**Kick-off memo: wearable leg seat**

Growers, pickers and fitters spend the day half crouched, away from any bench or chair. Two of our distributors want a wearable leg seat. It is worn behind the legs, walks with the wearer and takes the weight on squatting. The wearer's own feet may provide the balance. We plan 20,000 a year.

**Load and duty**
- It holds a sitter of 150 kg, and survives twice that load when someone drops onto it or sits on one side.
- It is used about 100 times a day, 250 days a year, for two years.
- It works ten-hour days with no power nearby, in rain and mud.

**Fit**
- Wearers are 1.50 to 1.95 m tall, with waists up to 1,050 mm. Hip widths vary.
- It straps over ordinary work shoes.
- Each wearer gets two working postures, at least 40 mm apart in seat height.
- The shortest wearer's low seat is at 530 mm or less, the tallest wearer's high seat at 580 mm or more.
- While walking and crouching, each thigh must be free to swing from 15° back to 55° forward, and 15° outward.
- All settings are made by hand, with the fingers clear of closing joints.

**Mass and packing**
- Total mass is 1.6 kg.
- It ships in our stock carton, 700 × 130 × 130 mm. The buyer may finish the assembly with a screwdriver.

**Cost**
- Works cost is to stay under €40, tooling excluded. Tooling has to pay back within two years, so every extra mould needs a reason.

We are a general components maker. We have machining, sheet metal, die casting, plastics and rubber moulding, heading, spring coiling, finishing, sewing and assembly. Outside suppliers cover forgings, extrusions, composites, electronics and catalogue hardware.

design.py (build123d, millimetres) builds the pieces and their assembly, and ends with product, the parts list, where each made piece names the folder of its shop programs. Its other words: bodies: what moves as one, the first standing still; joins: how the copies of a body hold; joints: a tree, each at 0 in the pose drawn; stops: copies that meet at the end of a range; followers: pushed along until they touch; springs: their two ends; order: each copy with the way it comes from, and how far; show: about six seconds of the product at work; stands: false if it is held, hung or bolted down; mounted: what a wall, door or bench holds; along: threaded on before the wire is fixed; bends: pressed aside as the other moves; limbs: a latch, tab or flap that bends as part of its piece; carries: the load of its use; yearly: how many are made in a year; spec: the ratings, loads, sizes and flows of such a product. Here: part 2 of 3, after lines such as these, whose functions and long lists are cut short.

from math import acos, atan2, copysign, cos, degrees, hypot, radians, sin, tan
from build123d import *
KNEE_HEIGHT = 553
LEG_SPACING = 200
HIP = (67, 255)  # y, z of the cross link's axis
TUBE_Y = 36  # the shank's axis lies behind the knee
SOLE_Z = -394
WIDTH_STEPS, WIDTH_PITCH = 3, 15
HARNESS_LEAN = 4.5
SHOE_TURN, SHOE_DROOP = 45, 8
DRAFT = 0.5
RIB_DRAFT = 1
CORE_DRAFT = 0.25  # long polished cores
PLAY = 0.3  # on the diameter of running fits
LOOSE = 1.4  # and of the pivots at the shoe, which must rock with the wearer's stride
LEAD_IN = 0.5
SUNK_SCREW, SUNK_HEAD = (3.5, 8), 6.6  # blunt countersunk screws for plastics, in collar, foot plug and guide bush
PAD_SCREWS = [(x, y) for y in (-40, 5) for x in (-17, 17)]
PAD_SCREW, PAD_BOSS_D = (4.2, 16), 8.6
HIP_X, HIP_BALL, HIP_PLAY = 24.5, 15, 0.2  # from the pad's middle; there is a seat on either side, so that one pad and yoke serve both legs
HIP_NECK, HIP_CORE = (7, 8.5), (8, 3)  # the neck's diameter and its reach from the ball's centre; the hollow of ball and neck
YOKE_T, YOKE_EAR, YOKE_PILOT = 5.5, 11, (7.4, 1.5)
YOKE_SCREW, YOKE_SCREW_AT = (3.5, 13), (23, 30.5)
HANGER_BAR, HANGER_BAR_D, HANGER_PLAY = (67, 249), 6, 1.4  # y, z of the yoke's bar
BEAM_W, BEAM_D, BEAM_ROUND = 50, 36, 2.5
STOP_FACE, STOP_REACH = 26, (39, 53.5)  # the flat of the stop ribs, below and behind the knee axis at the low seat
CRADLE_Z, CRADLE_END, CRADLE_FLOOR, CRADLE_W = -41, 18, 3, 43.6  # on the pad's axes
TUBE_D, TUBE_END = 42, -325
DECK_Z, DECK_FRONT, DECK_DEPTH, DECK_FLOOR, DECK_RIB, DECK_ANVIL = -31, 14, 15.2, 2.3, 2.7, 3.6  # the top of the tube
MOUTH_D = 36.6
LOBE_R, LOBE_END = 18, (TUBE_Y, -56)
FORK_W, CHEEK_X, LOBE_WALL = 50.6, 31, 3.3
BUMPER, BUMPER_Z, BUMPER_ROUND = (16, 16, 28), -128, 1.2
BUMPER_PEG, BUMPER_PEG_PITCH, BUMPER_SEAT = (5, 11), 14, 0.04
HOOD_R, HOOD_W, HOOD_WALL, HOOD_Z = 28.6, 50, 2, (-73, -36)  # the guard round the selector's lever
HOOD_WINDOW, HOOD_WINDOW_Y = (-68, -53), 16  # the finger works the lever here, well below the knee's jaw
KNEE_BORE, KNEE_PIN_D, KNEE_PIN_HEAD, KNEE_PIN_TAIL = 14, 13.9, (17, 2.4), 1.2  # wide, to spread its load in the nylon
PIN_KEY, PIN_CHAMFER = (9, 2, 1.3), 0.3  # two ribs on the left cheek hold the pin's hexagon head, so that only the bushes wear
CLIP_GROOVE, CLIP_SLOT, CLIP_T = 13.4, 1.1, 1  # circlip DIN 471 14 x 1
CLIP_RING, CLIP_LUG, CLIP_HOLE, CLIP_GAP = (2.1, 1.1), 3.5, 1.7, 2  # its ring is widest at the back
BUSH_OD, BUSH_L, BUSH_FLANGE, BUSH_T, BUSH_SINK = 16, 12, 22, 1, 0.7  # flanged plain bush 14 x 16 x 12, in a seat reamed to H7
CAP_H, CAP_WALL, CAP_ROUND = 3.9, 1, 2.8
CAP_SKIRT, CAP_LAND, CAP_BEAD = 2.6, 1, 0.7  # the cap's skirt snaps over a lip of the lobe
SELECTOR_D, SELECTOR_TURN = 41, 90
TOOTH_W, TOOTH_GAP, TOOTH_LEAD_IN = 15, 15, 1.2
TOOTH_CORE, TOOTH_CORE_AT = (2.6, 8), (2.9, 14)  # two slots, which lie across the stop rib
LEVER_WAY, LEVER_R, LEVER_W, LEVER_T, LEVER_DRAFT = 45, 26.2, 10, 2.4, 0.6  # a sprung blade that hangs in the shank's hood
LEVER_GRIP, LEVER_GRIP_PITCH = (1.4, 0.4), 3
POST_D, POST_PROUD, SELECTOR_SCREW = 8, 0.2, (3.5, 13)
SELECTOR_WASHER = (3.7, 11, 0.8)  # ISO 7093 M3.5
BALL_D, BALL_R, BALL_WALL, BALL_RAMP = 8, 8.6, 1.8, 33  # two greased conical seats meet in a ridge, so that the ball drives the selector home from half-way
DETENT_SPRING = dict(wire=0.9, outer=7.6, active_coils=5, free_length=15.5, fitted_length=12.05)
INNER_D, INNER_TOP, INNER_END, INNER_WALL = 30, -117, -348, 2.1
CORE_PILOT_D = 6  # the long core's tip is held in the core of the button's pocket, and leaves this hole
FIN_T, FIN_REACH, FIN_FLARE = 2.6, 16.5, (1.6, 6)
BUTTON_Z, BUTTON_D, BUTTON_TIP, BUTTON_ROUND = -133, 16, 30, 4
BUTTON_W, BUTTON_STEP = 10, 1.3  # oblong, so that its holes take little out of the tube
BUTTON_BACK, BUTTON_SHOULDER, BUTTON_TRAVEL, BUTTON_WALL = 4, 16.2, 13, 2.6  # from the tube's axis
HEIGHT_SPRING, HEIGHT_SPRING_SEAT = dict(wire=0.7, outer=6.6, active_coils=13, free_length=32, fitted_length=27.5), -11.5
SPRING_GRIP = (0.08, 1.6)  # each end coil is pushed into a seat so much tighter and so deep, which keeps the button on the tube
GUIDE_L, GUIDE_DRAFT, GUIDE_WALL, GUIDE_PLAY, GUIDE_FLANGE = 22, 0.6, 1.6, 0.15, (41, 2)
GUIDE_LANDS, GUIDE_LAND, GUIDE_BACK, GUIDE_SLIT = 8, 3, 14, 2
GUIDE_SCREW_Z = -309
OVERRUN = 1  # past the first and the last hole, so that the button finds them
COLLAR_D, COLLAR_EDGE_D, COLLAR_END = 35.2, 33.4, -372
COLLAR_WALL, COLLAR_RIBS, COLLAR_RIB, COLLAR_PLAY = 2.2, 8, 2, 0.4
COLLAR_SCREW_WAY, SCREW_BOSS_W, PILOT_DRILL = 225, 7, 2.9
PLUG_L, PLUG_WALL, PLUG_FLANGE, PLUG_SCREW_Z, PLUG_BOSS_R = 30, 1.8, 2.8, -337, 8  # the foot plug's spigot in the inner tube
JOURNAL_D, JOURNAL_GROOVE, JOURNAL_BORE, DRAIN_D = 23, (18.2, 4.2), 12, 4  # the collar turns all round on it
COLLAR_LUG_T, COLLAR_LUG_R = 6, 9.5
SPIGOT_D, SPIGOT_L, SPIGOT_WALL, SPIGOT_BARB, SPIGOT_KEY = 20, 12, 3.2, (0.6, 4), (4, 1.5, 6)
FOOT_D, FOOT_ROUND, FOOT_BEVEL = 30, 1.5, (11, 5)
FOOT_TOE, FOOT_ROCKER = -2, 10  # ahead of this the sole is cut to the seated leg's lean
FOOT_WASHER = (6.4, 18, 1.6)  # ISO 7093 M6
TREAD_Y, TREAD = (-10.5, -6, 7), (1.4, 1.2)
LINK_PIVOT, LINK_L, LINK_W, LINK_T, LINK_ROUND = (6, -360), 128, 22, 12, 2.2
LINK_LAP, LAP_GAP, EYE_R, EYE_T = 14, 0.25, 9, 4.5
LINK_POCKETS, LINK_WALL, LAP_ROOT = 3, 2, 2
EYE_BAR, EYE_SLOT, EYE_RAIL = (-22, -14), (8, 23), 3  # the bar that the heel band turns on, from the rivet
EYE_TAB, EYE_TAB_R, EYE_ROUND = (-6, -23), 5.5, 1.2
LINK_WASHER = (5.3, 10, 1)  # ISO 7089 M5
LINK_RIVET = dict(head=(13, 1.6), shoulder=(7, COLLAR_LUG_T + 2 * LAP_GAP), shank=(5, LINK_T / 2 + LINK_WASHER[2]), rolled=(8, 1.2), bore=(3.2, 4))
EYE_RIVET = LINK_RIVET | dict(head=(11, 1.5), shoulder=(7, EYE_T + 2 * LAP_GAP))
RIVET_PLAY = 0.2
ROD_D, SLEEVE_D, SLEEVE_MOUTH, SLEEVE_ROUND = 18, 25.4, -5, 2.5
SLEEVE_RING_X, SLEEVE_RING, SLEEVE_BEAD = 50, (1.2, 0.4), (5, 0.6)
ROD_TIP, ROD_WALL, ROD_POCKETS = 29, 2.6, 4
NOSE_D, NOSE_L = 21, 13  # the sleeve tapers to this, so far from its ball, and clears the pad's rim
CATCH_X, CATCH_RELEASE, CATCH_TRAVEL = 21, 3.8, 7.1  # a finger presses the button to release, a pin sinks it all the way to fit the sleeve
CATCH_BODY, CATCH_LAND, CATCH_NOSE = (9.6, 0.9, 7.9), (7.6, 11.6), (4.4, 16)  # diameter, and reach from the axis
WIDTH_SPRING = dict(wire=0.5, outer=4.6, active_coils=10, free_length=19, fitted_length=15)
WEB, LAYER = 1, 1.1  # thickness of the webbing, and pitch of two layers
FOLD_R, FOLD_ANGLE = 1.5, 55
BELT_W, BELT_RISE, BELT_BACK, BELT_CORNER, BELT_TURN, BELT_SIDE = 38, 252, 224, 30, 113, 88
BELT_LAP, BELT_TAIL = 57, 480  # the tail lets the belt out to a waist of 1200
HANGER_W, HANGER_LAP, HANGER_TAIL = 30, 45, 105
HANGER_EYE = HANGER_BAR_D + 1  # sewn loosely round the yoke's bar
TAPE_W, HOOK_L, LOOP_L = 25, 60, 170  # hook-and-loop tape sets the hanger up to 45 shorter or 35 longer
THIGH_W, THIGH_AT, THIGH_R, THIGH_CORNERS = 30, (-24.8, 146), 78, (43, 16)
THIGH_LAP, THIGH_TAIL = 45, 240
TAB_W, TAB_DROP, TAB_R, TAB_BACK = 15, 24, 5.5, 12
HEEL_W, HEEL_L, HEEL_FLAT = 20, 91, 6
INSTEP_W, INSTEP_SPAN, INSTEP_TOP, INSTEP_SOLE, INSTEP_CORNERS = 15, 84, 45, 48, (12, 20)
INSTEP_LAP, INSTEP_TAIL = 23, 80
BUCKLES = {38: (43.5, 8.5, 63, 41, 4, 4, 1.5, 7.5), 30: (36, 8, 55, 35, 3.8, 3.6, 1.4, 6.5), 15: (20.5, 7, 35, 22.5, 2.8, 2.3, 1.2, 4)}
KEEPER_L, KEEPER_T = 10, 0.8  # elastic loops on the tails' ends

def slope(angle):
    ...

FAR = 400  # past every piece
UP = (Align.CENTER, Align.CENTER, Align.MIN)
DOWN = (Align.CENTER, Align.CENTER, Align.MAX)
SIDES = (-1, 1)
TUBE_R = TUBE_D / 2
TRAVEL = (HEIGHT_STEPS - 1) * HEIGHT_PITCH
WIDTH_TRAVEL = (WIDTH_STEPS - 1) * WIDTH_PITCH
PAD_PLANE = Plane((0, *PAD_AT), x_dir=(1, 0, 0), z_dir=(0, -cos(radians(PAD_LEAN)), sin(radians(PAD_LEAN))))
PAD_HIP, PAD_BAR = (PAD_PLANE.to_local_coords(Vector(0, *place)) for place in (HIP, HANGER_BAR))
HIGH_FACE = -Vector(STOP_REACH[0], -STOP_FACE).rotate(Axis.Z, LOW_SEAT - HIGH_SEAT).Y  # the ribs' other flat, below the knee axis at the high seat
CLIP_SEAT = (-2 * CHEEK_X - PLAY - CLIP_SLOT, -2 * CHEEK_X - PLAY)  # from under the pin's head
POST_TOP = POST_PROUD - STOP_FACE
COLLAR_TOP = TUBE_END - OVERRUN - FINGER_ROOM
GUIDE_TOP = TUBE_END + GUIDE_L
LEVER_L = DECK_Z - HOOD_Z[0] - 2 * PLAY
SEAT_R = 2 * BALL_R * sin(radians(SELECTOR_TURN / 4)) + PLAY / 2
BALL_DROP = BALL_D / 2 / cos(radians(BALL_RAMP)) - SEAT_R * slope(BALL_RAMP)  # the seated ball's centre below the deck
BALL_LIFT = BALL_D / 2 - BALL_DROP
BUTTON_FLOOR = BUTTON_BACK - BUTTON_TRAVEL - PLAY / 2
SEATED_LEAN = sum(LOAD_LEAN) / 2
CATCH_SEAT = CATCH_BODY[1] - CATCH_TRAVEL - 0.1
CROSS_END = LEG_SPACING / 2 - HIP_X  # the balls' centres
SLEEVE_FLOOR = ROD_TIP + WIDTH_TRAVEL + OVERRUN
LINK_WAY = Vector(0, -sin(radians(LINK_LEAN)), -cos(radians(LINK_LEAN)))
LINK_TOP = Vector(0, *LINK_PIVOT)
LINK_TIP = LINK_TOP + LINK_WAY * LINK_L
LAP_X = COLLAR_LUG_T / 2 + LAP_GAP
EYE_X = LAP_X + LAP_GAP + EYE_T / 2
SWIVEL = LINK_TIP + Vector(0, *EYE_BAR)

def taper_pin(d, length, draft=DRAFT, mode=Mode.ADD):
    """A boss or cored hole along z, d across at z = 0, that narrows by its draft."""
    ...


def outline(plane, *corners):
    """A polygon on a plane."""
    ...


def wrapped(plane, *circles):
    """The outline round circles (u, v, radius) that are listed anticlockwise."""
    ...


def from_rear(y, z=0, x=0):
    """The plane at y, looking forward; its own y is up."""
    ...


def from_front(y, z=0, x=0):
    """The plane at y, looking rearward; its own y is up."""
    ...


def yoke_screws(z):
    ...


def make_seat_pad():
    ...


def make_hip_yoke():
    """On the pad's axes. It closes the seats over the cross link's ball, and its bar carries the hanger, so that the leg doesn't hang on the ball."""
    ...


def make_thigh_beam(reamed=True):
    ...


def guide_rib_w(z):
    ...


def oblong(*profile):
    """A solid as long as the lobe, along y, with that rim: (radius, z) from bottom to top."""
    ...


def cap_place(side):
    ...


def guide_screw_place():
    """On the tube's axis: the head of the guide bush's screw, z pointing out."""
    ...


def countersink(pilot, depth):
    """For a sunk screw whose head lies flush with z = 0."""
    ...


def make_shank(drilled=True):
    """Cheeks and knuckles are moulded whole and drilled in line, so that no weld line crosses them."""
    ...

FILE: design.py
# ---- Knee fittings
def make_knee_cap():
    """Along y from the knee axis; the cheek's face lies on z = 0. A blade in the seam lifts it off, to reach the pin's clip."""
    r, top = LOBE_R - CAP_WALL, CAP_H - CAP_WALL
    with BuildPart() as cap:
        add(oblong((LOBE_R, -CAP_SKIRT), (LOBE_R - (CAP_SKIRT + CAP_H) * slope(RIB_DRAFT), CAP_H)))
        fillet(cap.edges().group_by(Axis.Z)[-1], CAP_ROUND)
        with BuildPart(mode=Mode.SUBTRACT) as hollow:
            bead = [(r - CAP_BEAD + LEAD_IN, -CAP_SKIRT), (r - CAP_BEAD, LEAD_IN - CAP_SKIRT), (r - CAP_BEAD, -CAP_LAND - PLAY - 0.1), (r, -CAP_LAND - 0.1)]
            add(oblong(*bead, (r - (CAP_LAND + top) * slope(RIB_DRAFT), top)))
            fillet(hollow.edges().group_by(Axis.Z)[-1], CAP_ROUND - CAP_WALL)
    return cap.part


def knee_pin_profile():
    """Before the head is trimmed: radius and height from the tip to the top of the head, whose underside lies on z = 0."""
    r, (flats, high) = KNEE_PIN_D / 2, KNEE_PIN_HEAD
    tip, head = CLIP_SEAT[0] - KNEE_PIN_TAIL, flats / 2 / cos(radians(30)) + PLAY / 2
    return [(0, tip), (r - PIN_CHAMFER, tip), (r, tip + PIN_CHAMFER), (r, 0), (head, 0), (head, high - LEAD_IN), (head - LEAD_IN, high), (0, high)]


def make_knee_pin():
    with BuildPart() as pin:
        revolve(outline(Plane.XZ, *knee_pin_profile()), Axis.Z)
        with BuildSketch():
            RegularPolygon(KNEE_PIN_HEAD[0] / 2, 6, major_radius=False)
        extrude(amount=FAR, both=True, mode=Mode.INTERSECT)
        with BuildSketch(Plane.XY.offset(CLIP_SEAT[0])):
            Circle(KNEE_PIN_D)
            Circle(CLIP_GROOVE / 2, mode=Mode.SUBTRACT)
        extrude(amount=CLIP_SLOT, mode=Mode.SUBTRACT)
    return pin.part


def make_knee_clip():
    r, (back, ends) = CLIP_GROOVE / 2, CLIP_RING
    eyes = [(r + CLIP_LUG / 2 - PLAY, side * (CLIP_GAP + CLIP_LUG) / 2) for side in SIDES]
    with BuildPart() as clip:
        with BuildSketch():
            with Locations(((ends - back) / 2, 0)):
                Circle(r + (back + ends) / 2)
            with Locations(eyes):
                Circle(CLIP_LUG / 2)
                Circle(CLIP_HOLE / 2, mode=Mode.SUBTRACT)
            Circle(r, mode=Mode.SUBTRACT)
            Rectangle(CLIP_GROOVE, CLIP_GAP + PLAY, align=(Align.MIN, Align.CENTER), mode=Mode.SUBTRACT)
        extrude(amount=CLIP_T)
    return clip.part


def make_knee_bush():
    with BuildPart() as bush:
        with Locations((0, 0, BUSH_T)):
            Cylinder(BUSH_OD / 2, BUSH_L, align=DOWN)
        chamfer(bush.edges().group_by(Axis.Z)[0], LEAD_IN)
        Cylinder(BUSH_FLANGE / 2, BUSH_T, align=UP)
        Cylinder((KNEE_BORE + 0.06) / 2, 3 * BUSH_L, mode=Mode.SUBTRACT)
    return bush.part


def selector_lever():
    """Along x from the selector's axis: an arm off the disc, and the blade that hangs from it, with grooves for the fingertip."""
    arm, lean = -STOP_FACE - DECK_Z - 1, LEVER_L * slope(LEVER_DRAFT)
    root, inner = SELECTOR_D / 2 - 1, LEVER_R - LEVER_T
    with BuildPart() as lever:
        with BuildSketch(Plane.XZ) as side:
            Polygon((root, 0), (inner, 0), (inner + lean, -LEVER_L), (LEVER_R - lean, -LEVER_L), (LEVER_R, 0), (LEVER_R - arm * slope(RIB_DRAFT), arm), (root, arm), align=None)
            fillet([v for v in side.vertices() if v.X > root + 1 and (v.Y > 1 or v.Y > -1 and v.X < LEVER_R - 1)], LEVER_T / 2)
        revolve(axis=Axis.Z)
        edges = [(LEVER_W / 2 - abs(z) * slope(LEVER_DRAFT), z) for z in (-LEVER_L - 1, 0, LEVER_L)]
        extrude(outline(Plane.YZ, *edges, *[(-y, z) for y, z in edges[::-1]]), amount=SELECTOR_D, dir=(1, 0, 0), mode=Mode.INTERSECT)
        wide, deep = LEVER_GRIP
        with Locations((0, 0, -LEVER_L)):
            with PolarLocations(LEVER_R - lean + wide / 2 - deep, 2, -degrees(LEVER_GRIP_PITCH / LEVER_R) / 2, degrees(LEVER_GRIP_PITCH / LEVER_R), endpoint=True):
                taper_pin(wide, HOOD_WINDOW[1] - HOOD_Z[0], LEVER_DRAFT, mode=Mode.SUBTRACT)
    return lever.part


def make_angle_selector():
    """On the deck. With its teeth along y, as here, the knee bends to the low seat; a quarter turn of the lever puts them under the stop ribs.
    The lever is its latch too: it turns only while a finger presses it in."""
    r, disc, crest = SELECTOR_D / 2, -STOP_FACE - DECK_Z, -HIGH_FACE - DECK_Z
    seats = [Pos(0, -BALL_R), Rot(0, 0, -SELECTOR_TURN) * Pos(0, -BALL_R)]
    with BuildPart() as selector:
        with BuildSketch():
            with Locations([(0, side * (TOOTH_GAP + r) / 2) for side in SIDES]):
                RectangleRounded(TOOTH_W, r, TOOTH_LEAD_IN + LEAD_IN)
        extrude(amount=crest, taper=DRAFT)
        chamfer(selector.edges().group_by(Axis.Z)[-1], TOOTH_LEAD_IN)
        Cylinder(SELECTOR_D, disc, align=UP)
        rim = r - (crest - 3 * LEAD_IN) * slope(RIB_DRAFT)
        revolve(outline(Plane.XZ, (0, 0), (r, 0), (rim, crest - 3 * LEAD_IN), (rim - 3 * LEAD_IN, crest), (0, crest)), Axis.Z, mode=Mode.INTERSECT)
        add(Rot(0, 0, LEVER_WAY) * selector_lever())
        Cone((POST_D + PLAY) / 2 + disc * slope(DRAFT), (POST_D + PLAY) / 2, disc, align=UP, mode=Mode.SUBTRACT)
        with BuildPart(mode=Mode.SUBTRACT):  # the ball's seats
            depth = BALL_LIFT + PLAY / 2
            with Locations(seats):
                Cone(SEAT_R, SEAT_R - depth / slope(BALL_RAMP), depth, align=UP)
            Cylinder(BALL_R + (BALL_D + PLAY) / 2, depth, align=UP, mode=Mode.INTERSECT)
        with BuildSketch():
            with GridLocations(2 * TOOTH_CORE_AT[0], 2 * TOOTH_CORE_AT[1], 2, 2):
                SlotOverall(*TOOTH_CORE[::-1], rotation=90)
        extrude(amount=crest - DECK_RIB, taper=DRAFT, mode=Mode.SUBTRACT)
    return selector.part


def make_calf_bumper():
    """y rearward from the tube's front, with a hollow back that lies on the tube."""
    wide, deep, high = BUMPER
    with BuildPart() as bumper:
        with BuildSketch(from_front(-deep)):
            RectangleRounded(wide, high, BUMPER_ROUND)
        extrude(amount=deep + TUBE_R / 2, taper=-RIB_DRAFT)
        fillet(bumper.edges().group_by(Axis.Y)[0], BUMPER_ROUND / 2)
        with Locations((0, TUBE_R, 0)):
            Cylinder(TUBE_R - BUMPER_SEAT, 2 * high, mode=Mode.SUBTRACT)
        with Locations([from_rear(1, side * BUMPER_PEG_PITCH / 2) for side in SIDES]):
            taper_pin(BUMPER_PEG[0] - 2 * PLAY, BUMPER_PEG[1] + 2, mode=Mode.SUBTRACT)
    return bumper.part


# ---- Telescope; its pieces stand on the tube's axis
def button_section(plane, more):
    """The button's nose, and so much more all round."""
    with BuildSketch(plane) as section:
        SlotOverall(BUTTON_D + 2 * more, BUTTON_W + 2 * more, rotation=90)
    return section.sketch


def button_pocket():
    with BuildPart() as pocket:
        extrude(button_section(from_front(BUTTON_FLOOR, BUTTON_Z), BUTTON_STEP + PLAY / 2), amount=INNER_D, taper=-DRAFT)
    return pocket.part


def button_barrel():
    with BuildPart() as barrel:
        extrude(button_section(from_rear(0, BUTTON_Z), BUTTON_STEP + PLAY / 2 + BUTTON_WALL), amount=INNER_D / 2, both=True)
    return barrel.part


def inner_bore():
    """From the lower end up to the barrel of the button, with the pilot that steadies its core."""
    bore = INNER_D / 2 - INNER_WALL
    with BuildPart() as room:
        with Locations((0, 0, INNER_END)):
            taper_pin(2 * bore, BUTTON_Z - BUTTON_WALL / 2 - INNER_END, CORE_DRAFT)
            Cone(bore + PLAY, bore - PLAY, 2 * PLAY, align=UP)
        add(button_barrel(), mode=Mode.SUBTRACT)
        with Locations((0, -CORE_PILOT_D / 4, BUTTON_Z - BUTTON_D)):
            taper_pin(CORE_PILOT_D, BUTTON_D, RIB_DRAFT)
        add(button_pocket(), mode=Mode.SUBTRACT)
    return room.part


def spring_seat(depth):
    """A hole along z for the height spring, whose floor grips the end coil."""
    r, (tight, long) = HEIGHT_SPRING["outer"] / 2, SPRING_GRIP
    side = [(r + 2 * PLAY, 0), (r + LEAD_IN, depth - long - LEAD_IN), (r - tight / 2, depth - long), (r - tight / 2, depth)]
    with BuildPart() as seat:
        revolve(outline(Plane.XZ, (0, 0), *side, (0, depth)), Axis.Z)
    return seat.part


def plug_screw_place():
    """The head of the foot plug's screw, just under the inner tube's front; z points out."""
    return Location(from_rear(PLAY + 0.1 - INNER_D / 2, PLUG_SCREW_Z))


def make_inner_tube():
    r, (flare, long) = INNER_D / 2, FIN_FLARE
    fin_end, fin_top = GUIDE_TOP + TRAVEL + OVERRUN, INNER_TOP - 2 * LEAD_IN
    gap = (guide_rib_w(fin_top + OVERRUN) + PLAY) / 2
    with BuildPart() as tube:
        with Locations((0, 0, INNER_END)):
            Cylinder(r, INNER_TOP - INNER_END, align=UP)
        chamfer(tube.edges().group_by(Axis.Z)[-1], LEAD_IN)
        for side in SIDES:  # two fins with flared tops straddle the front rib, and stop on the guide bush
            fin = [(gap, fin_end), (gap + FIN_T, fin_end), (gap + FIN_T, fin_top), (gap + flare, fin_top), (gap, fin_top - long)]
            extrude(outline(from_rear(-FIN_REACH), *[(side * x, z) for x, z in fin]), amount=FIN_REACH - r + INNER_WALL, dir=(0, 1, 0))
        add(inner_bore(), mode=Mode.SUBTRACT)
        with BuildPart(mode=Mode.SUBTRACT):  # cored from the top as well
            with Locations(Pos(0, 0, INNER_TOP) * Rot(180, 0, 0)):
                taper_pin(INNER_D - 2 * BUTTON_WALL, INNER_TOP - BUTTON_Z - BUTTON_WALL / 2, RIB_DRAFT)
            add(button_barrel(), mode=Mode.SUBTRACT)
        add(button_pocket(), mode=Mode.SUBTRACT)
        with Locations(from_rear(BUTTON_FLOOR, BUTTON_Z)):
            add(spring_seat(BUTTON_FLOOR - HEIGHT_SPRING_SEAT), mode=Mode.SUBTRACT)
        add(plug_screw_place() * countersink(SUNK_SCREW[0] + 0.1, 2 * INNER_WALL), mode=Mode.SUBTRACT)
    return tube.part


def make_height_button():
    """Along z, measured from the tube's axis; y is up. Its round nose rides under the hole's edge once a fingertip has pressed it."""
    shoulder = Plane.XY.offset(BUTTON_SHOULDER)
    with BuildPart() as button:
        extrude(button_section(shoulder, 0), amount=BUTTON_TIP - BUTTON_SHOULDER, taper=DRAFT)
        fillet(button.edges().group_by(Axis.Z)[-1], BUTTON_ROUND)
        extrude(button_section(shoulder, BUTTON_STEP), amount=BUTTON_BACK - BUTTON_SHOULDER, taper=DRAFT)
        chamfer(button.edges().group_by(Axis.Z)[0], LEAD_IN)
        with Locations((0, 0, BUTTON_BACK)):
            add(spring_seat(HEIGHT_SPRING_SEAT + HEIGHT_SPRING["fitted_length"] - BUTTON_BACK), mode=Mode.SUBTRACT)
            taper_pin(HEIGHT_SPRING["outer"] - 2 * HEIGHT_SPRING["wire"], BUTTON_TIP - BUTTON_ROUND - BUTTON_BACK, mode=Mode.SUBTRACT)
    return button.part


def make_guide_bush():
    """It is pushed in along the inner tube, its slit over the front rib, until its flange meets the mouth. A screw through the shank's back then locks it."""
    sleeve, (flange, thick) = (INNER_D + PLAY) / 2 + GUIDE_WALL, GUIDE_FLANGE
    with BuildPart() as bush:
        with Locations((0, 0, thick)):
            taper_pin(MOUTH_D - GUIDE_PLAY, GUIDE_L - thick, GUIDE_DRAFT)
        chamfer(bush.edges().group_by(Axis.Z)[-1], LEAD_IN)
        with BuildSketch(Plane.XY.offset(GUIDE_L)):  # flutes between the lands; the back, which takes the load, is solid
            Circle(TUBE_R)
            Circle(sleeve, mode=Mode.SUBTRACT)
            with PolarLocations(sleeve, GUIDE_LANDS, start_angle=180 / GUIDE_LANDS):
                Rectangle(TUBE_R, GUIDE_LAND, mode=Mode.SUBTRACT)
            with Locations((0, sleeve)):
                Rectangle(GUIDE_BACK, TUBE_R, mode=Mode.SUBTRACT)
        extrude(amount=thick - GUIDE_L, taper=DRAFT, mode=Mode.SUBTRACT)
        slit = [(GUIDE_SLIT / 2, thick), (guide_rib_w(GUIDE_TOP) / 2 + PLAY, GUIDE_L - 2 * LEAD_IN), (GUIDE_SLIT / 2 + 1.5 * LEAD_IN, GUIDE_L)]
        extrude(outline(Plane.XZ, *slit, *[(-x, z) for x, z in slit[::-1]]), amount=TUBE_R, dir=(0, -1, 0), mode=Mode.SUBTRACT)
        revolve(outline(Plane.XZ, (0, 0), (flange / 2 - LEAD_IN, 0), (flange / 2, LEAD_IN), (flange / 2, thick), (0, thick)), Axis.Z)
        with Locations(Pos(0, 0, GUIDE_L) * Rot(180, 0, 0)):
            taper_pin(INNER_D + PLAY, GUIDE_L, -GUIDE_DRAFT, mode=Mode.SUBTRACT)
        with Locations(from_front(0, GUIDE_SCREW_Z - TUBE_END)):
            Cylinder(PILOT_DRILL / 2, TUBE_R, align=UP, mode=Mode.SUBTRACT)
    return bush.part


def collar_screw_place(r):
    """On the collar screw's axis at that radius, z pointing out."""
    return Pos(0, 0, LINK_PIVOT[1]) * Rot(0, 0, COLLAR_SCREW_WAY) * Pos(r, 0, 0) * Rot(0, 90, 0)


def spigot(grip=0, beyond=0):
    """The barbed and keyed spigot that hangs from z = 0; or, so much thinner and longer, the foot's hole for it."""
    r, (rise, long) = SPIGOT_D / 2 - grip, SPIGOT_BARB
    side = [(r, 0), (r, long + rise / 2 - SPIGOT_L), (r + rise, long - SPIGOT_L), (r - LEAD_IN, -SPIGOT_L)]
    if beyond:
        side.append((r - LEAD_IN, -SPIGOT_L - beyond))
    with BuildPart() as part:
        revolve(outline(Plane.XZ, (0, 0), *side, (0, side[-1][1])), Axis.Z)
        wide, proud, deep = SPIGOT_KEY
        extrude(outline(Plane.YZ, (0, 0), (r + proud, 0), (r + proud, proud - deep), (r - LEAD_IN, -deep - LEAD_IN), (0, -deep)), amount=(wide - grip) / 2, both=True)
    return part.part


def plug_bore(end):
    """The hollow of the foot plug, from the middle of its groove to its upper (1) or lower (-1) end."""
    middle, r, groove = LINK_PIVOT[1], JOURNAL_BORE / 2, JOURNAL_GROOVE[1] / 2
    floor, top, room = INNER_END + PLUG_WALL / 2, INNER_END + PLUG_L, INNER_D / 2 - INNER_WALL - PLUG_WALL
    upper = [(r + PLAY / 3, middle + groove), (PLUG_BOSS_R - PLAY, INNER_END - PLUG_FLANGE), (PLUG_BOSS_R - PLAY / 2, floor), (room - PLAY, floor), (room, top)]
    lower = [(SPIGOT_D / 2 - SPIGOT_WALL - PLAY / 2, middle - 2 * groove), (SPIGOT_D / 2 - SPIGOT_WALL, COLLAR_END - SPIGOT_L)]
    side = upper if end > 0 else lower
    with BuildPart() as bore:
        revolve(outline(Plane.XZ, (0, middle), (r, middle), *side, (0, side[-1][1])), Axis.Z)
        with BuildSketch(Plane.XY.offset(top)):  # a boss for the screw
            with Locations((0, -PLUG_BOSS_R - PLAY / 2)):
                Rectangle(SCREW_BOSS_W, room, align=(Align.CENTER, Align.MAX))
        extrude(amount=floor - top, taper=-DRAFT / 2, mode=Mode.SUBTRACT)
    return bore.part


def make_foot_plug():
    """Screwed into the inner tube's end, it takes the load straight to the foot and keeps the foot's toe forward. The collar turns on it unloaded."""
    middle, (neck, wide), r = LINK_PIVOT[1], JOURNAL_GROOVE, JOURNAL_D / 2
    fit, top, under = INNER_D / 2 - INNER_WALL - PLAY / 2, INNER_END + PLUG_L, INNER_END - PLUG_FLANGE
    tip = fit - PLUG_L * slope(CORE_DRAFT)
    side = [(tip - LEAD_IN, top), (tip, top - LEAD_IN), (fit, INNER_END), (INNER_D / 2, INNER_END), (INNER_D / 2, under), (r, under)]
    side += [(r, middle + wide / 2), (neck / 2, middle + wide / 2 - 0.1), (neck / 2, middle - wide / 2 + 0.1), (r, middle - wide / 2), (r, COLLAR_END + LEAD_IN), (r - LEAD_IN, COLLAR_END)]
    with BuildPart() as plug:
        with BuildSketch(Plane.XZ) as profile:
            Polygon((0, COLLAR_END), *side[::-1], (0, top), align=None)
            fillet([v for v in profile.vertices() if abs(v.X - neck / 2) < 1e-6], PLAY + LEAD_IN / 2)
        revolve(axis=Axis.Z)
        with Locations((0, 0, COLLAR_END)):
            add(spigot())
        add([plug_bore(end) for end in SIDES], mode=Mode.SUBTRACT)
        with Locations(plug_screw_place()):
            Cylinder(PILOT_DRILL / 2, SUNK_SCREW[1], align=DOWN, mode=Mode.SUBTRACT)
    return plug.part


def collar_room():
    """Open below: ribs and the screw's boss run on the foot plug's journal."""
    low = COLLAR_END + COLLAR_PLAY
    with BuildPart() as room:
        with BuildSketch(Plane.XY.offset(low)):
            Circle(COLLAR_EDGE_D / 2 - COLLAR_WALL)
            with PolarLocations(JOURNAL_D / 2, COLLAR_RIBS):
                Rectangle(JOURNAL_D / 2, COLLAR_RIB, mode=Mode.SUBTRACT)
            Rectangle(COLLAR_D, SCREW_BOSS_W, rotation=COLLAR_SCREW_WAY, align=(Align.MIN, Align.CENTER), mode=Mode.SUBTRACT)
            Circle(JOURNAL_D / 2, mode=Mode.SUBTRACT)
        extrude(amount=COLLAR_TOP - COLLAR_WALL - low, taper=DRAFT)
        with Locations(Pos(0, 0, COLLAR_TOP) * Rot(180, 0, 0)):
            taper_pin(JOURNAL_D + PLAY, COLLAR_TOP - low, -DRAFT)
            Cone(JOURNAL_D / 2 + PLAY + LEAD_IN, JOURNAL_D / 2, PLAY + LEAD_IN, align=UP)
    return room.part


def make_collar(drilled=True):
    """A ring that turns all round, held by its screw's tip in the plug's groove: wherever the shoe goes, the link swings after it and isn't bent."""
    middle, pivot, low = LINK_PIVOT[1], LINK_PIVOT[0] - TUBE_Y, COLLAR_END + COLLAR_PLAY
    with BuildPart() as collar:
        with BuildSketch(Plane.XZ):
            with BuildLine():
                for z in (COLLAR_TOP, low):
                    SagittaArc((COLLAR_D / 2, middle), (COLLAR_EDGE_D / 2, z), copysign(0.15, middle - z))
                Polyline((COLLAR_EDGE_D / 2, COLLAR_TOP), (0, COLLAR_TOP), (0, low), (COLLAR_EDGE_D / 2, low))
            make_face()
        revolve(axis=Axis.Z)
        root = (-JOURNAL_D / 2 - COLLAR_WALL, (COLLAR_TOP + low) / 2, (COLLAR_TOP - low) / 2 - 2 * PLAY)
        extrude(wrapped(Plane.YZ, (pivot, middle, COLLAR_LUG_R), root), amount=COLLAR_LUG_T / 2, both=True, taper=RIB_DRAFT)  # the lug of the shoe link
        add(collar_room(), mode=Mode.SUBTRACT)
        with Locations(Plane((0, pivot, middle), z_dir=(1, 0, 0))):
            Cylinder((LINK_RIVET["shoulder"][0] + LOOSE) / 2, 2 * COLLAR_LUG_T, mode=Mode.SUBTRACT)
        if drilled:
            add(collar_screw_place(COLLAR_D / 2) * countersink(PILOT_DRILL, SUNK_SCREW[1]), mode=Mode.SUBTRACT)
    return collar.part


def make_foot():
    """Its sole lies on z = 0, and stands on its toe when the wearer sits. A washer inside keeps the spigot from cutting through."""
    high, r = COLLAR_END - SOLE_Z, FOOT_D / 2
    sole = [(-r, (FOOT_TOE + r) * slope(SEATED_LEAN)), (FOOT_TOE, 0), (r - FOOT_BEVEL[0], 0), (r, FOOT_BEVEL[1])]
    with BuildPart() as foot:
        with Locations(Pos(0, 0, high) * Rot(180, 0, 0)):
            taper_pin(FOOT_D, high + 1)
        with BuildSketch(Plane.YZ) as floor:
            add(outline(Plane.XY, *sole, (r, -r), (-r, -r)))
            fillet(floor.vertices().filter_by_position(Axis.X, 1 - r, r - 1), FOOT_ROCKER)
        extrude(amount=FOOT_D, both=True, mode=Mode.SUBTRACT)
        fillet(foot.faces().filter_by(GeomType.CONE).edges().filter_by(lambda e: e.bounding_box().max.Z < high / 2), FOOT_ROUND)
        with Locations((0, 0, high)):
            add(spigot(PLAY, FOOT_WASHER[2]), mode=Mode.SUBTRACT)
        taper_pin(DRAIN_D, high, mode=Mode.SUBTRACT)
        with BuildPart(mode=Mode.SUBTRACT):  # grooves across the sole
            extrude(outline(Plane.YZ, *[(y, z + TREAD[1]) for y, z in sole], (r, 0), (-r, 0)), amount=FOOT_D, both=True)
            with BuildSketch():
                with Locations([(0, y) for y in TREAD_Y]):
                    Rectangle(2 * FOOT_D, TREAD[0])
            extrude(amount=high, mode=Mode.INTERSECT)
    return foot.part


# ---- Shoe link
def make_shoe_link():
    """For the right leg: up along y about its middle, x rearward, z inward. Its laps lie on opposite sides of z = 0, and have round roots."""
    half, body = LINK_T / 2, LINK_L - 2 * LINK_LAP
    pitch = (body - LINK_WALL) / LINK_POCKETS
    with BuildPart() as link:
        for side in SIDES:
            with BuildPart() as leaf:
                with BuildSketch():
                    with Locations((0, side * LINK_L / 2)):
                        Circle(LINK_W / 2)
                    with Locations((0, side * LINK_LAP / 2)):
                        Rectangle(LINK_W, LINK_L - LINK_LAP)
                extrude(amount=side * half, taper=RIB_DRAFT)
                fillet(leaf.edges().group_by(Axis.Z)[-(side > 0)], LINK_ROUND)
            with BuildSketch(Plane.YZ):
                with Locations((side * body / 2, 0)):
                    Rectangle(2 * LAP_ROOT, 2 * LAP_ROOT)
                with Locations((side * (body / 2 + LAP_ROOT), -side * LAP_ROOT)):
                    Circle(LAP_ROOT, mode=Mode.SUBTRACT)
            extrude(amount=LINK_W / 2 - PLAY, both=True)
        with BuildSketch(Plane.YZ.offset(LINK_W / 2)):  # cored from the rear edge
            with GridLocations(pitch, 0, LINK_POCKETS, 1):
                RectangleRounded(pitch - LINK_WALL, LINK_T - 2 * LINK_WALL, 1)
        extrude(amount=LINK_WALL - LINK_W, taper=DRAFT, mode=Mode.SUBTRACT)
        with Locations([(0, side * LINK_L / 2) for side in SIDES]):
            Cylinder((LINK_RIVET["shank"][0] + RIVET_PLAY) / 2, 2 * LINK_T, mode=Mode.SUBTRACT)
    return link.part


def make_left_shoe_link():
    with BuildPart() as link:
        add(make_shoe_link())
        mirror(about=Plane.XY, mode=Mode.REPLACE)
    return link.part


def make_strap_eye():
    """Flat about z = 0, with the rivet at the origin; x is rearward, y up."""
    slot_x = EYE_BAR[0] + (EYE_T + EYE_SLOT[0]) / 2
    with BuildPart() as eye:
        corners = [(EYE_BAR[0] + EYE_T / 2, EYE_BAR[1] + side * (EYE_SLOT[1] / 2 + EYE_RAIL - EYE_T), EYE_T) for side in (1, -1)]
        extrude(wrapped(Plane.XY, (0, 0, EYE_R), *corners, (*EYE_TAB, EYE_TAB_R)), amount=EYE_T / 2, both=True, taper=RIB_DRAFT)
        with BuildSketch():
            with Locations((slot_x, EYE_BAR[1])):
                RectangleRounded(*EYE_SLOT, EYE_ROUND)
        extrude(amount=EYE_T / 2, both=True, taper=-RIB_DRAFT, mode=Mode.SUBTRACT)
        fillet([e for f in eye.faces().filter_by(Axis.Z) for e in f.edges()], EYE_ROUND)
        Cylinder((EYE_RIVET["shoulder"][0] + LOOSE) / 2, 2 * EYE_T, mode=Mode.SUBTRACT)
    return eye.part


def make_rivet(sizes):
    """Semi-tubular, as set; the head's underside lies on z = 0. It is rolled over on a washer and clamps the link against the shoulder, on which the lug or eye swings."""
    (head, high), (shoulder, long), (shank, through), (rolled, rise), (bore, deep) = sizes.values()
    grip = long + through
    end = -grip - rise
    with BuildPart() as rivet:
        with BuildSketch(Plane.XZ):
            with BuildLine():
                TangentArc((0, high), (head / 2, high / 4), tangent=(1, 0))
                Polyline((head / 2, high / 4), (head / 2, 0), (shoulder / 2, 0), (shoulder / 2, -long), (shank / 2, -long), (shank / 2, -grip), (rolled / 2, -grip))
                ThreePointArc((rolled / 2, -grip), ((rolled + bore) / 4, end), (bore / 2, -grip))
                Polyline((bore / 2, -grip), (0, end + deep - rise), (0, high))
            make_face()
        revolve(axis=Axis.Z)
    return rivet.part

# ---- Cross link
def ball_core(way):
    """The hollow of the ball toward that side, and of its neck."""
    wide, narrow = (d / 2 for d in HIP_CORE)
    side = [(HIP_BALL / 2, 0), (HIP_BALL / 2, wide + 0.1), (0, wide), (narrow - wide - 1, narrow + 0.1), (SLEEVE_FLOOR - CROSS_END, narrow), (SLEEVE_FLOOR - CROSS_END, 0)]
    with BuildPart() as core:
        revolve(outline(Plane.XY, *[(way * (CROSS_END + x), y) for x, y in side]), Axis.X)
    return core.part


def cross_bar(way, *side):
    """A round bar along x with that side, (x, radius), which necks down toward one end and carries the hip's ball there."""
    r, (neck, reach) = HIP_BALL / 2, HIP_NECK
    side = [*side, (CROSS_END - reach, neck / 2), (CROSS_END, neck / 2)]
    with BuildPart() as bar:
        with BuildSketch() as profile:
            add(outline(Plane.XY, *[(way * x, y) for x, y in [(side[0][0], 0), *side, (CROSS_END, 0)][::-way]]))
            with Locations((way * CROSS_END, 0)):
                Circle(r)
            split(bisect_by=Plane.ZX)
            fillet([v for v in profile.vertices() if abs(v.Y - neck / 2) < 1e-6], 2 * LEAD_IN)
        revolve(axis=Axis.X)
        add(ball_core(way), mode=Mode.SUBTRACT)
    return bar.part


def make_cross_rod():
    r = ROD_D / 2
    first, last = LEAD_IN - SLEEVE_FLOOR - ROD_WALL, CATCH_X - CATCH_BODY[0] / 2
    pitch = (last - first) / ROD_POCKETS
    with BuildPart() as rod:
        add(cross_bar(-1, (-ROD_TIP, r - 2 * LEAD_IN), (2 * LEAD_IN - ROD_TIP, r), (CROSS_END - NOSE_L, r)))
        with BuildPart(mode=Mode.SUBTRACT):  # cored from behind
            with BuildSketch(from_rear(r)):
                with Locations([(first + k * pitch, 0) for k in range(ROD_POCKETS)]):
                    RectangleRounded(pitch - ROD_WALL, ROD_D - 2 * ROD_WALL - 1, 1, align=(Align.MIN, Align.CENTER))
            extrude(amount=ROD_D, taper=DRAFT)
            with BuildSketch(Plane.YZ):
                with Locations((r, 0)):
                    SlotCenterToCenter(ROD_D, ROD_D - 2 * ROD_WALL)
            extrude(amount=CROSS_END, both=True, mode=Mode.INTERSECT)
        with BuildPart(mode=Mode.SUBTRACT) as pocket:  # for the button
            with Locations(from_front(CATCH_SEAT, x=CATCH_X)):
                taper_pin(CATCH_BODY[0] + PLAY / 2, ROD_D, -DRAFT)
            chamfer(pocket.edges().group_by(Axis.Y)[0], 2 * LEAD_IN)
    return rod.part


def sleeve_bore():
    with BuildPart() as bore:
        with Locations(Plane((SLEEVE_FLOOR, 0, 0), z_dir=(-1, 0, 0))):
            taper_pin(ROD_D + PLAY, SLEEVE_FLOOR - SLEEVE_MOUTH, -CORE_DRAFT)
        with Locations(Plane((SLEEVE_MOUTH, 0, 0), z_dir=(1, 0, 0))):
            Cone(ROD_D / 2 + 2 * LEAD_IN, ROD_D / 2, 2 * LEAD_IN, align=UP)
    return bore.part


def make_cross_sleeve():
    r, seat, middle = SLEEVE_D / 2, CATCH_LAND[0] + PLAY, CATCH_X + WIDTH_TRAVEL / 2
    with BuildPart() as sleeve:
        long, proud = SLEEVE_BEAD  # round the mouth
        add(cross_bar(1, (SLEEVE_MOUTH, r + proud), (SLEEVE_MOUTH + long, r + proud), (SLEEVE_MOUTH + long + 2 * proud, r), (SLEEVE_RING_X + SLEEVE_RING[0], r), (CROSS_END - NOSE_L, NOSE_D / 2)))
        fillet(sleeve.edges().group_by(Axis.X)[0], SLEEVE_ROUND)
        add(sleeve_bore(), mode=Mode.SUBTRACT)
        wide, deep = SLEEVE_RING
        revolve(outline(Plane.XY, (SLEEVE_RING_X - wide, r + deep), (SLEEVE_RING_X, r - deep), (SLEEVE_RING_X + wide, r + deep)), Axis.X, mode=Mode.SUBTRACT)
        with Locations(from_front(CATCH_NOSE[1] - CATCH_RELEASE - LEAD_IN, x=middle)):  # a flat, on which the fingertip stops
            Box(WIDTH_TRAVEL + 2 * seat, SLEEVE_D, r, align=UP, mode=Mode.SUBTRACT)
        with BuildSketch(from_rear(r, x=middle)):  # three seats for the button, in a slot with closed ends
            Rectangle(WIDTH_TRAVEL, CATCH_NOSE[0] + 2 * PLAY)
            with GridLocations(WIDTH_PITCH, 0, WIDTH_STEPS, 1):
                Circle(seat / 2)
        extrude(amount=r - ROD_WALL, mode=Mode.SUBTRACT)
    return sleeve.part


def make_width_button():
    """Along z, measured from the cross link's axis. Its land sits in a seat of the sleeve; pressed, only its nose is in the slot."""
    body, back, shoulder = CATCH_BODY
    with BuildPart() as button:
        for (d, reach), start in ((CATCH_NOSE, CATCH_LAND[1]), (CATCH_LAND, shoulder)):
            with Locations((0, 0, start)):
                taper_pin(d, reach - start)
        fillet(button.edges().group_by(Axis.Z)[-1], CATCH_NOSE[0] / 3)
        with Locations(Pos(0, 0, shoulder) * Rot(180, 0, 0)):
            taper_pin(body, shoulder - back)
        chamfer(button.edges().group_by(Axis.Z)[0], 2 * LEAD_IN)
        with Locations((0, 0, back)):
            taper_pin(WIDTH_SPRING["outer"] + 2 * PLAY, CATCH_SEAT + WIDTH_SPRING["fitted_length"] - back, mode=Mode.SUBTRACT)
    return button.part


# ---- Standard parts
def make_ring(bore, outside, thick, align=UP):
    with BuildPart() as ring:
        Cylinder(outside / 2, thick, align=align)
        Cylinder(bore / 2, thick, align=align, mode=Mode.SUBTRACT)
    return ring.part


def make_spring(spring):
    return make_ring(spring["outer"] - 2 * spring["wire"], spring["outer"], spring["fitted_length"])


def make_detent_ball():
    with BuildPart() as ball:
        Sphere(BALL_D / 2)
    return ball.part


def make_tapping_screw(d, length, sunk=None):
    """Pan head and pointed, or countersunk with a head of that diameter and blunt; with a cross recess."""
    r, head, high = d / 2, 0.95 * d, 0 if sunk else 0.83 * d
    shank = [(0, -length), (r - PLAY, -length), (r, PLAY - length)] if sunk else [(0, -length), (r / 5, -length), (r, 0.8 * d - length)]
    top = [(r, r - sunk / 2), (sunk / 2, 0)] if sunk else [(r, 0), (head, 0), (head, 0.55 * high), (0.65 * head, high)]
    with BuildPart() as screw:
        revolve(outline(Plane.XZ, *shank, *top, (0, high)), Axis.Z)
        for plane in (Plane.XZ, Plane.YZ):
            extrude(outline(plane, (-0.55 * d, high), (-d / 8, high - r), (d / 8, high - r), (0.55 * d, high)), amount=d / 9, both=True, mode=Mode.SUBTRACT)
    return screw.part


def buckle_bars(width):
    """x of the bars that the webbing goes round, in the socket and in the plug."""
    _, _, length, socket, slot, bar, _, _ = BUCKLES[width]
    return bar / 2 - socket, length - socket - slot - 1.5 * bar


def make_buckle_socket(width):
    """The strap runs along x, the joint of the halves is at x = 0, z is outward."""
    wide, thick, _, length, slot, bar, wall, mouth = BUCKLES[width]
    deep = length - 1.6 * bar - slot
    with BuildPart() as socket:
        with BuildSketch():
            RectangleRounded(length, wide, wide / 20, align=(Align.MAX, Align.CENTER))
            with Locations([(-mouth - 0.45 * (deep - mouth), side * 0.62 * wide) for side in SIDES]):  # bays for the fingers
                Ellipse(0.42 * (deep - mouth), 0.27 * wide, mode=Mode.SUBTRACT)
            with Locations((-length, 0)):
                Rectangle(2 * (bar + slot), width + 1, mode=Mode.SUBTRACT)
        extrude(amount=thick / 2, both=True)
        Box(deep, 0.84 * wide, thick - 2 * wall, align=(Align.MAX, Align.CENTER, Align.CENTER), mode=Mode.SUBTRACT)
        with Locations((-mouth, 0)):
            Box(0.86 * (deep - mouth), 2 * wide, thick - 2 * wall, align=(Align.MAX, Align.CENTER, Align.CENTER), mode=Mode.SUBTRACT)
        with Locations((buckle_bars(width)[0], 0)):
            Cylinder(bar / 2, width + 2, rotation=(90, 0, 0))
    return socket.part


def make_buckle_plug(width):
    wide, thick, length, socket, slot, bar, wall, mouth = BUCKLES[width]
    tip, base, inner = socket - 1.6 * bar - slot - 1, length - socket, buckle_bars(width)[1]
    arm, prong, waist = 0.42 * wide - 0.2, 0.09 * wide, -(mouth + tip) / 2
    with BuildPart() as plug:
        with BuildSketch():
            with Locations((0.1, 0)):
                RectangleRounded(base - 0.1, wide, wide / 20, align=(Align.MIN, Align.CENTER))
            with Locations((inner - bar / 2 - 0.6 * slot, 0)):
                Rectangle(base, width + 1, align=(Align.MIN, Align.CENTER), mode=Mode.SUBTRACT)
        extrude(amount=thick / 2, both=True)
        for side in SIDES:  # prongs, each with a shoulder behind the socket's mouth
            shape = [(0.5, arm - prong), (0.5, arm), (-mouth - 0.2, arm), (-mouth - 0.2, wide / 2), (waist, 0.46 * wide), (-tip, 0.24 * wide), (-tip, 0.17 * wide), (waist, arm - prong)]
            extrude(outline(Plane.XY, *[(x, side * y) for x, y in shape]), amount=thick / 2 - wall - 0.2, both=True)
        with Locations((inner, 0)):
            Cylinder(bar / 2, width + 2, rotation=(90, 0, 0))
        with Locations((base - bar / 2, 0, LAYER - bar / 2)):  # this bar pinches the tail
            Box(bar, width + 2, bar / 2 + 1, align=UP)
    return plug.part


def make_keeper(width):
    """An elastic loop round two layers of webbing that run along x."""
    with BuildPart() as keeper:
        with BuildSketch(Plane.YZ):
            RectangleRounded(WEB + LAYER + 2 * KEEPER_T, width + 2 * KEEPER_T, KEEPER_T)
            Rectangle(WEB + LAYER, width, mode=Mode.SUBTRACT)
        extrude(amount=KEEPER_L / 2, both=True)
    return keeper.part


def make_tape(length):
    with BuildPart() as tape:
        Box(length, WEB, TAPE_W)
    return tape.part


# ---- Webbing. A run is a list of (straight, turn to the left, radius) along the middle of the webbing.
# Each band has two runs from its origin, one toward +x and one toward -x, and is as wide as it is high in z.
def folded_back(run, bar, side, lap):
    """The run, then an eye round a bar on its left (side 1) or right, and so much lap lying back along it."""
    *bends, (straight, _, _) = run
    a, r = radians(FOLD_ANGLE), (bar + WEB) / 2
    fall = (r * (1 + cos(a)) - LAYER - FOLD_R * (1 - cos(a))) / sin(a)
    moves = [*bends, (straight, side * (180 + FOLD_ANGLE), r), (fall, -side * FOLD_ANGLE, FOLD_R)]
    straight -= (r + FOLD_R) * sin(a) + fall * cos(a)
    for before, angle, radius in reversed(bends):
        if lap <= straight + 2 * WEB:
            break
        radius -= side * copysign(LAYER, angle)
        turn = min(abs(angle), degrees((lap - straight - 2 * WEB) / radius))
        moves.append((straight, -copysign(turn, angle), radius))
        lap, straight = lap - straight - radians(turn) * radius, before
    return [*moves, (lap, 0, 0)]


def end_of(run, way=1):
    """Where a run ends: x along the webbing, y to its left."""
    place = Rot(0, 0, 0 if way > 0 else 180)
    for straight, angle, radius in run:
        centre = copysign(radius, angle)
        place = place * Pos(straight, centre) * Rot(0, 0, angle) * Pos(0, -centre)
    return place


def make_band(width, ahead, behind):
    with BuildPart() as band:
        with BuildSketch():
            with BuildLine():
                for way, run in ((1, ahead), (-1, behind)):
                    place = end_of([], way)
                    for k, (straight, angle, radius) in enumerate(run):
                        marks = [end_of([*run[:k], (straight, angle * part, radius)], way) for part in (0, 0.5, 1)]
                        for side in SIDES:
                            start, *arc = [(mark * Pos(0, side * WEB / 2)).position for mark in (place, *marks)]
                            Line(start, arc[0])
                            if angle:
                                ThreePointArc(*arc)
                        place = marks[-1]
                    Line(*[(place * Pos(0, side * WEB / 2)).position for side in SIDES])
            make_face()
        extrude(amount=width / 2, both=True)
    return band.part


def buckle_place(run, width, side):
    """The buckle at the end of a run toward +x, on its left (side 1) or right."""
    bar = BUCKLES[width][5]
    return end_of(run) * Pos(-buckle_bars(width)[0], side * (bar + WEB) / 2) * Rot(-90 * side, 0, 0)


def buckled(width, ahead, behind, side, lap, tail):
    """A loop whose ends meet at a buckle: one is sewn round the socket's bar, the other is drawn through the plug."""
    bar = BUCKLES[width][5]
    return width, folded_back(ahead, bar, side, lap), folded_back(behind, bar, -side, tail)


def buckle_span(width):
    socket, plug = buckle_bars(width)
    return plug - socket


BELT_FRONT = (BELT_BACK / 2 + BELT_SIDE * cos(radians(BELT_TURN))) / sin(radians(BELT_TURN)) + BELT_CORNER
BELT_LEAD = (BELT_SIDE - buckle_span(BELT_W)) / 2
BELT_LEFT = [(BELT_BACK / 2, -BELT_TURN, BELT_CORNER), (BELT_LEAD, 0, 0)]
BELT_RIGHT = [(BELT_BACK / 2, BELT_TURN, BELT_CORNER), (BELT_SIDE, 360 - 2 * BELT_TURN, BELT_FRONT), (BELT_LEAD, 0, 0)]
THIGH_LEFT_SIDE = THIGH_R - THIGH_CORNERS[1]
THIGH_LEAD = (THIGH_LEFT_SIDE - buckle_span(THIGH_W)) / 2
THIGH_LEFT = [(THIGH_LEFT_SIDE, -90, THIGH_CORNERS[1]), (THIGH_LEAD - 1, 0, 0)]
THIGH_RIGHT = [(THIGH_R - THIGH_CORNERS[0], 90, THIGH_CORNERS[0]), (THIGH_R - THIGH_CORNERS[0], 180, THIGH_R), (THIGH_LEAD + 1, 0, 0)]
INSTEP_LEAD = (INSTEP_SPAN - buckle_span(INSTEP_W)) / 2 - INSTEP_CORNERS[1]
INSTEP_SIDE = INSTEP_TOP + INSTEP_SOLE - sum(INSTEP_CORNERS)
INSTEP_LEFT, INSTEP_RIGHT = ([(INSTEP_SPAN / 2 - INSTEP_CORNERS[0], way * 90, INSTEP_CORNERS[0]), (INSTEP_SIDE, way * 90, INSTEP_CORNERS[1]), (INSTEP_LEAD, 0, 0)] for way in (1, -1))
HEEL_R = (INSTEP_SPAN - HEEL_FLAT) / 2 + WEB
HANGER_TOP = (BELT_RISE + BELT_W) / 2 - FOLD_R + WEB / 2 + 0.1
TAB_RISE = THIGH_W / 2
TAB_SLANT = (2 * TAB_R - LAYER - 4 * FOLD_R * (1 - cos(radians(45)))) / sin(radians(45))
TAB_CLIMB = TAB_RISE + TAB_DROP - TAB_BACK - (TAB_SLANT + 4 * FOLD_R) * cos(radians(45))
BANDS = {
    "Waist belt": buckled(BELT_W, BELT_LEFT, BELT_RIGHT, 1, BELT_LAP, BELT_TAIL),
    "Thigh strap": buckled(THIGH_W, THIGH_LEFT, THIGH_RIGHT, 1, THIGH_LAP, THIGH_TAIL),
    "Instep band": buckled(INSTEP_W, INSTEP_LEFT, INSTEP_RIGHT, -1, INSTEP_LAP, INSTEP_TAIL),
    "Heel band": (HEEL_W, *([(HEEL_FLAT / 2, way * 90, HEEL_R), (HEEL_L - HEEL_R, 0, 0)] for way in (1, -1))),
    # up, over the belt and down to its hook tape; down, and round the yoke's bar. All bands are drawn stiff, with round folds
    "Hanger": (HANGER_W, [(HANGER_TOP, 180, FOLD_R), (BELT_W + HANGER_TAIL, 0, 0)],
               folded_back([(BELT_RISE / 2, 0, 0)], HANGER_EYE, -1, HANGER_LAP)),
    # up behind the thigh strap; down, round the pad's lip and back through its slot
    "Thigh tab": (TAB_W, [(TAB_RISE, 0, 0)], [(TAB_DROP, 180, TAB_R), (TAB_BACK, 45, 2 * FOLD_R), (TAB_SLANT, -45, 2 * FOLD_R), (TAB_CLIMB, 0, 0)]),
}


# ---- Places
def along_x(x, y=0, z=0, way=1):
    """At that point, with the piece's z along x."""
    return Location(Plane((x, y, z), x_dir=(0, 1, 0), z_dir=(way, 0, 0)))


def along_y(x, y, z):
    """At that point, with the piece's z rearward."""
    return Location(from_front(y, z, x))


def rivet_place(inward, end, head, sizes):
    """Its head lies inboard (1) or outboard (-1) of the link."""
    return along_x(inward * (LAP_X + head * sizes["shoulder"][1]), end.Y, end.Z, head * inward)


def washer_place(inward, end, head):
    return along_x(inward * (LAP_X - head * LINK_T / 2), end.Y, end.Z, -head * inward)


def link_place(inward):
    middle = LINK_TOP + LINK_WAY * LINK_L / 2 + Vector(inward * LAP_X, 0, 0)
    return Location(Plane(middle, x_dir=(0, -LINK_WAY.Z, LINK_WAY.Y), z_dir=(1, 0, 0)))


LEGS = [Pos(side * LEG_SPACING / 2, 0, KNEE_HEIGHT) for side in SIDES]  # right, left
INWARD = (1, -1)
TUBES = [leg * Pos(0, TUBE_Y, 0) for leg in LEGS]
CROSS = Pos(0, HIP[0], KNEE_HEIGHT + HIP[1])
PADS = [leg * PAD_PLANE.location for leg in LEGS]
HARNESS = Pos(0, HANGER_BAR[0], KNEE_HEIGHT + HANGER_BAR[1]) * Rot(-HARNESS_LEAN, 0, 0)
UPRIGHT = Location(Plane((0, 0, 0), x_dir=(0, 0, 1), z_dir=(1, 0, 0)))  # a band's x up, its y forward
HANGER_BACK = (HANGER_EYE + WEB) / 2
HANGERS = [HARNESS * Pos(side * LEG_SPACING / 2, HANGER_BACK, BELT_RISE / 2) * UPRIGHT for side in SIDES]
BELT = HARNESS * Pos(0, HANGER_BACK - FOLD_R - LAYER / 2, BELT_RISE)
THIGHS = [leg * Pos(0, *THIGH_AT) * Rot(-HARNESS_LEAN, 0, 0) for leg in LEGS]
HEEL_APEX = EYE_T / 2 + WEB / 2 + HEEL_W / 2 * slope(SHOE_DROOP)
SWIVELS = [leg * Pos(inward * EYE_X, 0, 0) * Pos(SWIVEL) for leg, inward in zip(LEGS, INWARD)]
HEELS = [swivel * Rot(0, 0, SHOE_TURN + 180) * Pos(0, -HEEL_APEX, 0) * Rot(-SHOE_DROOP, 0, 0) for swivel in SWIVELS]
INSTEPS = [heel * Pos(0, HEEL_L - INSTEP_W / 2, -INSTEP_SOLE) * Rot(90, 0, 0) for heel in HEELS]
BELT_KEEPER, THIGH_KEEPER = (end_of(BANDS[name][2], -1) * Pos(-KEEPER_L, -LAYER / 2) for name in ("Waist belt", "Thigh strap"))
LOOP_TAPE = Pos((BELT_RISE - BELT_W - LOOP_L) / 2 - PLAY, WEB)  # close under the belt, so that the hanger can't ride up
HOOK_TAPE = Pos(HANGER_TOP - BELT_W - HANGER_TAIL + HOOK_L / 2, 2 * FOLD_R - WEB)

if __name__ == "__main__":
    seat_pad, thigh_beam, shank, knee_cap, knee_pin = make_seat_pad(), make_thigh_beam(), make_shank(), make_knee_cap(), make_knee_pin()
    knee_clip, knee_bush, angle_selector, detent_ball, calf_bumper = make_knee_clip(), make_knee_bush(), make_angle_selector(), make_detent_ball(), make_calf_bumper()
    inner_tube, height_button, guide_bush, collar, foot = make_inner_tube(), make_height_button(), make_guide_bush(), make_collar(), make_foot()
    strap_eye, link_rivet, eye_rivet = make_strap_eye(), make_rivet(LINK_RIVET), make_rivet(EYE_RIVET)
    hip_yoke, foot_plug = make_hip_yoke(), make_foot_plug()
    height_spring, detent_spring, width_spring = make_spring(HEIGHT_SPRING), make_spring(DETENT_SPRING), make_spring(WIDTH_SPRING)
    pad_screw, selector_screw = make_tapping_screw(*PAD_SCREW), make_tapping_screw(*SELECTOR_SCREW)
    yoke_screw, sunk_screw = make_tapping_screw(*YOKE_SCREW), make_tapping_screw(*SUNK_SCREW, sunk=SUNK_HEAD)
    selector_washer, foot_washer, link_washer = make_ring(*SELECTOR_WASHER), make_ring(*FOOT_WASHER), make_ring(*LINK_WASHER)
    band = {name: make_band(*sizes) for name, sizes in BANDS.items()}
    socket, plug = {w: make_buckle_socket(w) for w in BUCKLES}, {w: make_buckle_plug(w) for w in BUCKLES}
    hook_tape, loop_tape, thigh_keeper = make_tape(HOOK_L), make_tape(LOOP_L), make_keeper(THIGH_W)
    assembly = Compound(children=[
        BELT * band["Waist belt"],  # Waist belt-1
        BELT * buckle_place(BELT_LEFT, BELT_W, 1) * socket[BELT_W],  # Belt socket-1
        BELT * buckle_place(BELT_LEFT, BELT_W, 1) * plug[BELT_W],  # Belt plug-1
        BELT * BELT_KEEPER * make_keeper(BELT_W),  # Belt keeper-1
        *[place * band["Hanger"] for place in HANGERS],  # Hanger
        *[place * HOOK_TAPE * hook_tape for place in HANGERS],  # Hook tape
        *[place * LOOP_TAPE * loop_tape for place in HANGERS],  # Loop tape
        CROSS * make_cross_rod(),  # Cross rod-1
        CROSS * make_cross_sleeve(),  # Cross sleeve-1
        CROSS * along_y(CATCH_X, 0, 0) * make_width_button(),  # Width button-1
        CROSS * along_y(CATCH_X, CATCH_SEAT, 0) * width_spring,  # Width spring-1
        *[pad * seat_pad for pad in PADS],  # Seat pad
        *[pad * hip_yoke for pad in PADS],  # Hip yoke
        *[pad * Pos(point) * Rot(180, 0, 0) * yoke_screw for pad in PADS for point in yoke_screws(PAD_HIP.Z - YOKE_T)],  # Yoke screw
        *[leg * thigh_beam for leg in LEGS],  # Thigh beam
        *[pad * Pos(x, y, CRADLE_Z) * Rot(180, 0, 0) * pad_screw for pad in PADS for x, y in PAD_SCREWS],  # Pad screw
        *[leg * along_x(side * (BEAM_W / 2 - BUSH_SINK), way=side) * knee_bush for leg in LEGS for side in SIDES],  # Knee bush
        *[place * band["Thigh strap"] for place in THIGHS],  # Thigh strap
        *[place * Pos(0, WEB, 0) * UPRIGHT * band["Thigh tab"] for place in THIGHS],  # Thigh tab
        *[place * buckle_place(THIGH_LEFT, THIGH_W, 1) * socket[THIGH_W] for place in THIGHS],  # Thigh socket
        *[place * buckle_place(THIGH_LEFT, THIGH_W, 1) * plug[THIGH_W] for place in THIGHS],  # Thigh plug
        *[place * THIGH_KEEPER * thigh_keeper for place in THIGHS],  # Thigh keeper
        *[leg * shank for leg in LEGS],  # Shank
        *[leg * along_x(CHEEK_X) * knee_pin for leg in LEGS],  # Knee pin
        *[leg * along_x(CHEEK_X + (sum(CLIP_SEAT) - CLIP_T) / 2) * knee_clip for leg in LEGS],  # Knee clip
        *[leg * cap_place(side) * knee_cap for leg in LEGS for side in SIDES],  # Knee cap
        *[tube * Pos(0, 0, DECK_Z) * angle_selector for tube in TUBES],  # Angle selector
        *[tube * Pos(0, 0, POST_TOP) * selector_washer for tube in TUBES],  # Selector washer
        *[tube * Pos(0, 0, POST_TOP + SELECTOR_WASHER[2]) * selector_screw for tube in TUBES],  # Selector screw
        *[tube * Pos(0, -BALL_R, DECK_Z - BALL_DROP) * detent_ball for tube in TUBES],  # Detent ball
        *[tube * Pos(0, -BALL_R, DECK_Z - DECK_DEPTH) * detent_spring for tube in TUBES],  # Detent spring
        *[tube * Pos(0, -TUBE_R, BUMPER_Z) * calf_bumper for tube in TUBES],  # Calf bumper
        *[tube * Pos(0, 0, TUBE_END) * guide_bush for tube in TUBES],  # Guide bush
        *[tube * guide_screw_place() * sunk_screw for tube in TUBES],  # Bush screw
        *[tube * inner_tube for tube in TUBES],  # Inner tube
        *[tube * along_y(0, 0, BUTTON_Z) * height_button for tube in TUBES],  # Height button
        *[tube * along_y(0, HEIGHT_SPRING_SEAT, BUTTON_Z) * height_spring for tube in TUBES],  # Height spring
        *[tube * foot_plug for tube in TUBES],  # Foot plug
        *[tube * plug_screw_place() * sunk_screw for tube in TUBES],  # Plug screw
        *[tube * collar for tube in TUBES],  # Collar
        *[tube * collar_screw_place(COLLAR_D / 2) * Rot(0, 0, 45) * sunk_screw for tube in TUBES],  # Collar screw
        *[tube * Pos(0, 0, COLLAR_END - SPIGOT_L - FOOT_WASHER[2]) * foot_washer for tube in TUBES],  # Foot washer
        *[tube * Pos(0, 0, SOLE_Z) * foot for tube in TUBES],  # Foot
        LEGS[0] * link_place(INWARD[0]) * make_shoe_link(),  # Shoe link-1
        LEGS[1] * link_place(INWARD[1]) * make_left_shoe_link(),  # Left shoe link-1
        *[leg * along_x(inward * EYE_X, LINK_TIP.Y, LINK_TIP.Z) * strap_eye for leg, inward in zip(LEGS, INWARD)],  # Strap eye
        *[leg * rivet_place(inward, LINK_TOP, -1, LINK_RIVET) * link_rivet for leg, inward in zip(LEGS, INWARD)],  # Link rivet
        *[leg * rivet_place(inward, LINK_TIP, 1, EYE_RIVET) * eye_rivet for leg, inward in zip(LEGS, INWARD)],  # Eye rivet
        *[leg * washer_place(inward, end, head) * link_washer for leg, inward in zip(LEGS, INWARD) for end, head in zip((LINK_TOP, LINK_TIP), SIDES)],  # Link washer
        *[place * band["Heel band"] for place in HEELS],  # Heel band
        *[place * band["Instep band"] for place in INSTEPS],  # Instep band
        *[place * buckle_place(INSTEP_LEFT, INSTEP_W, -1) * socket[INSTEP_W] for place in INSTEPS],  # Instep socket
        *[place * buckle_place(INSTEP_LEFT, INSTEP_W, -1) * plug[INSTEP_W] for place in INSTEPS],  # Instep plug
    ])

# ---- Product
GREY = "#6a6a6a plastic"


def made(material, finish, *names):
    return {name: {"folder": name.lower().replace(" ", "_"), "material": material, "finish": finish} for name in names}


def bought(name, kind, material, finish, grams, **more):
    return {name: {"bought": kind, "material": material, "finish": finish, "grams": grams, **more}}
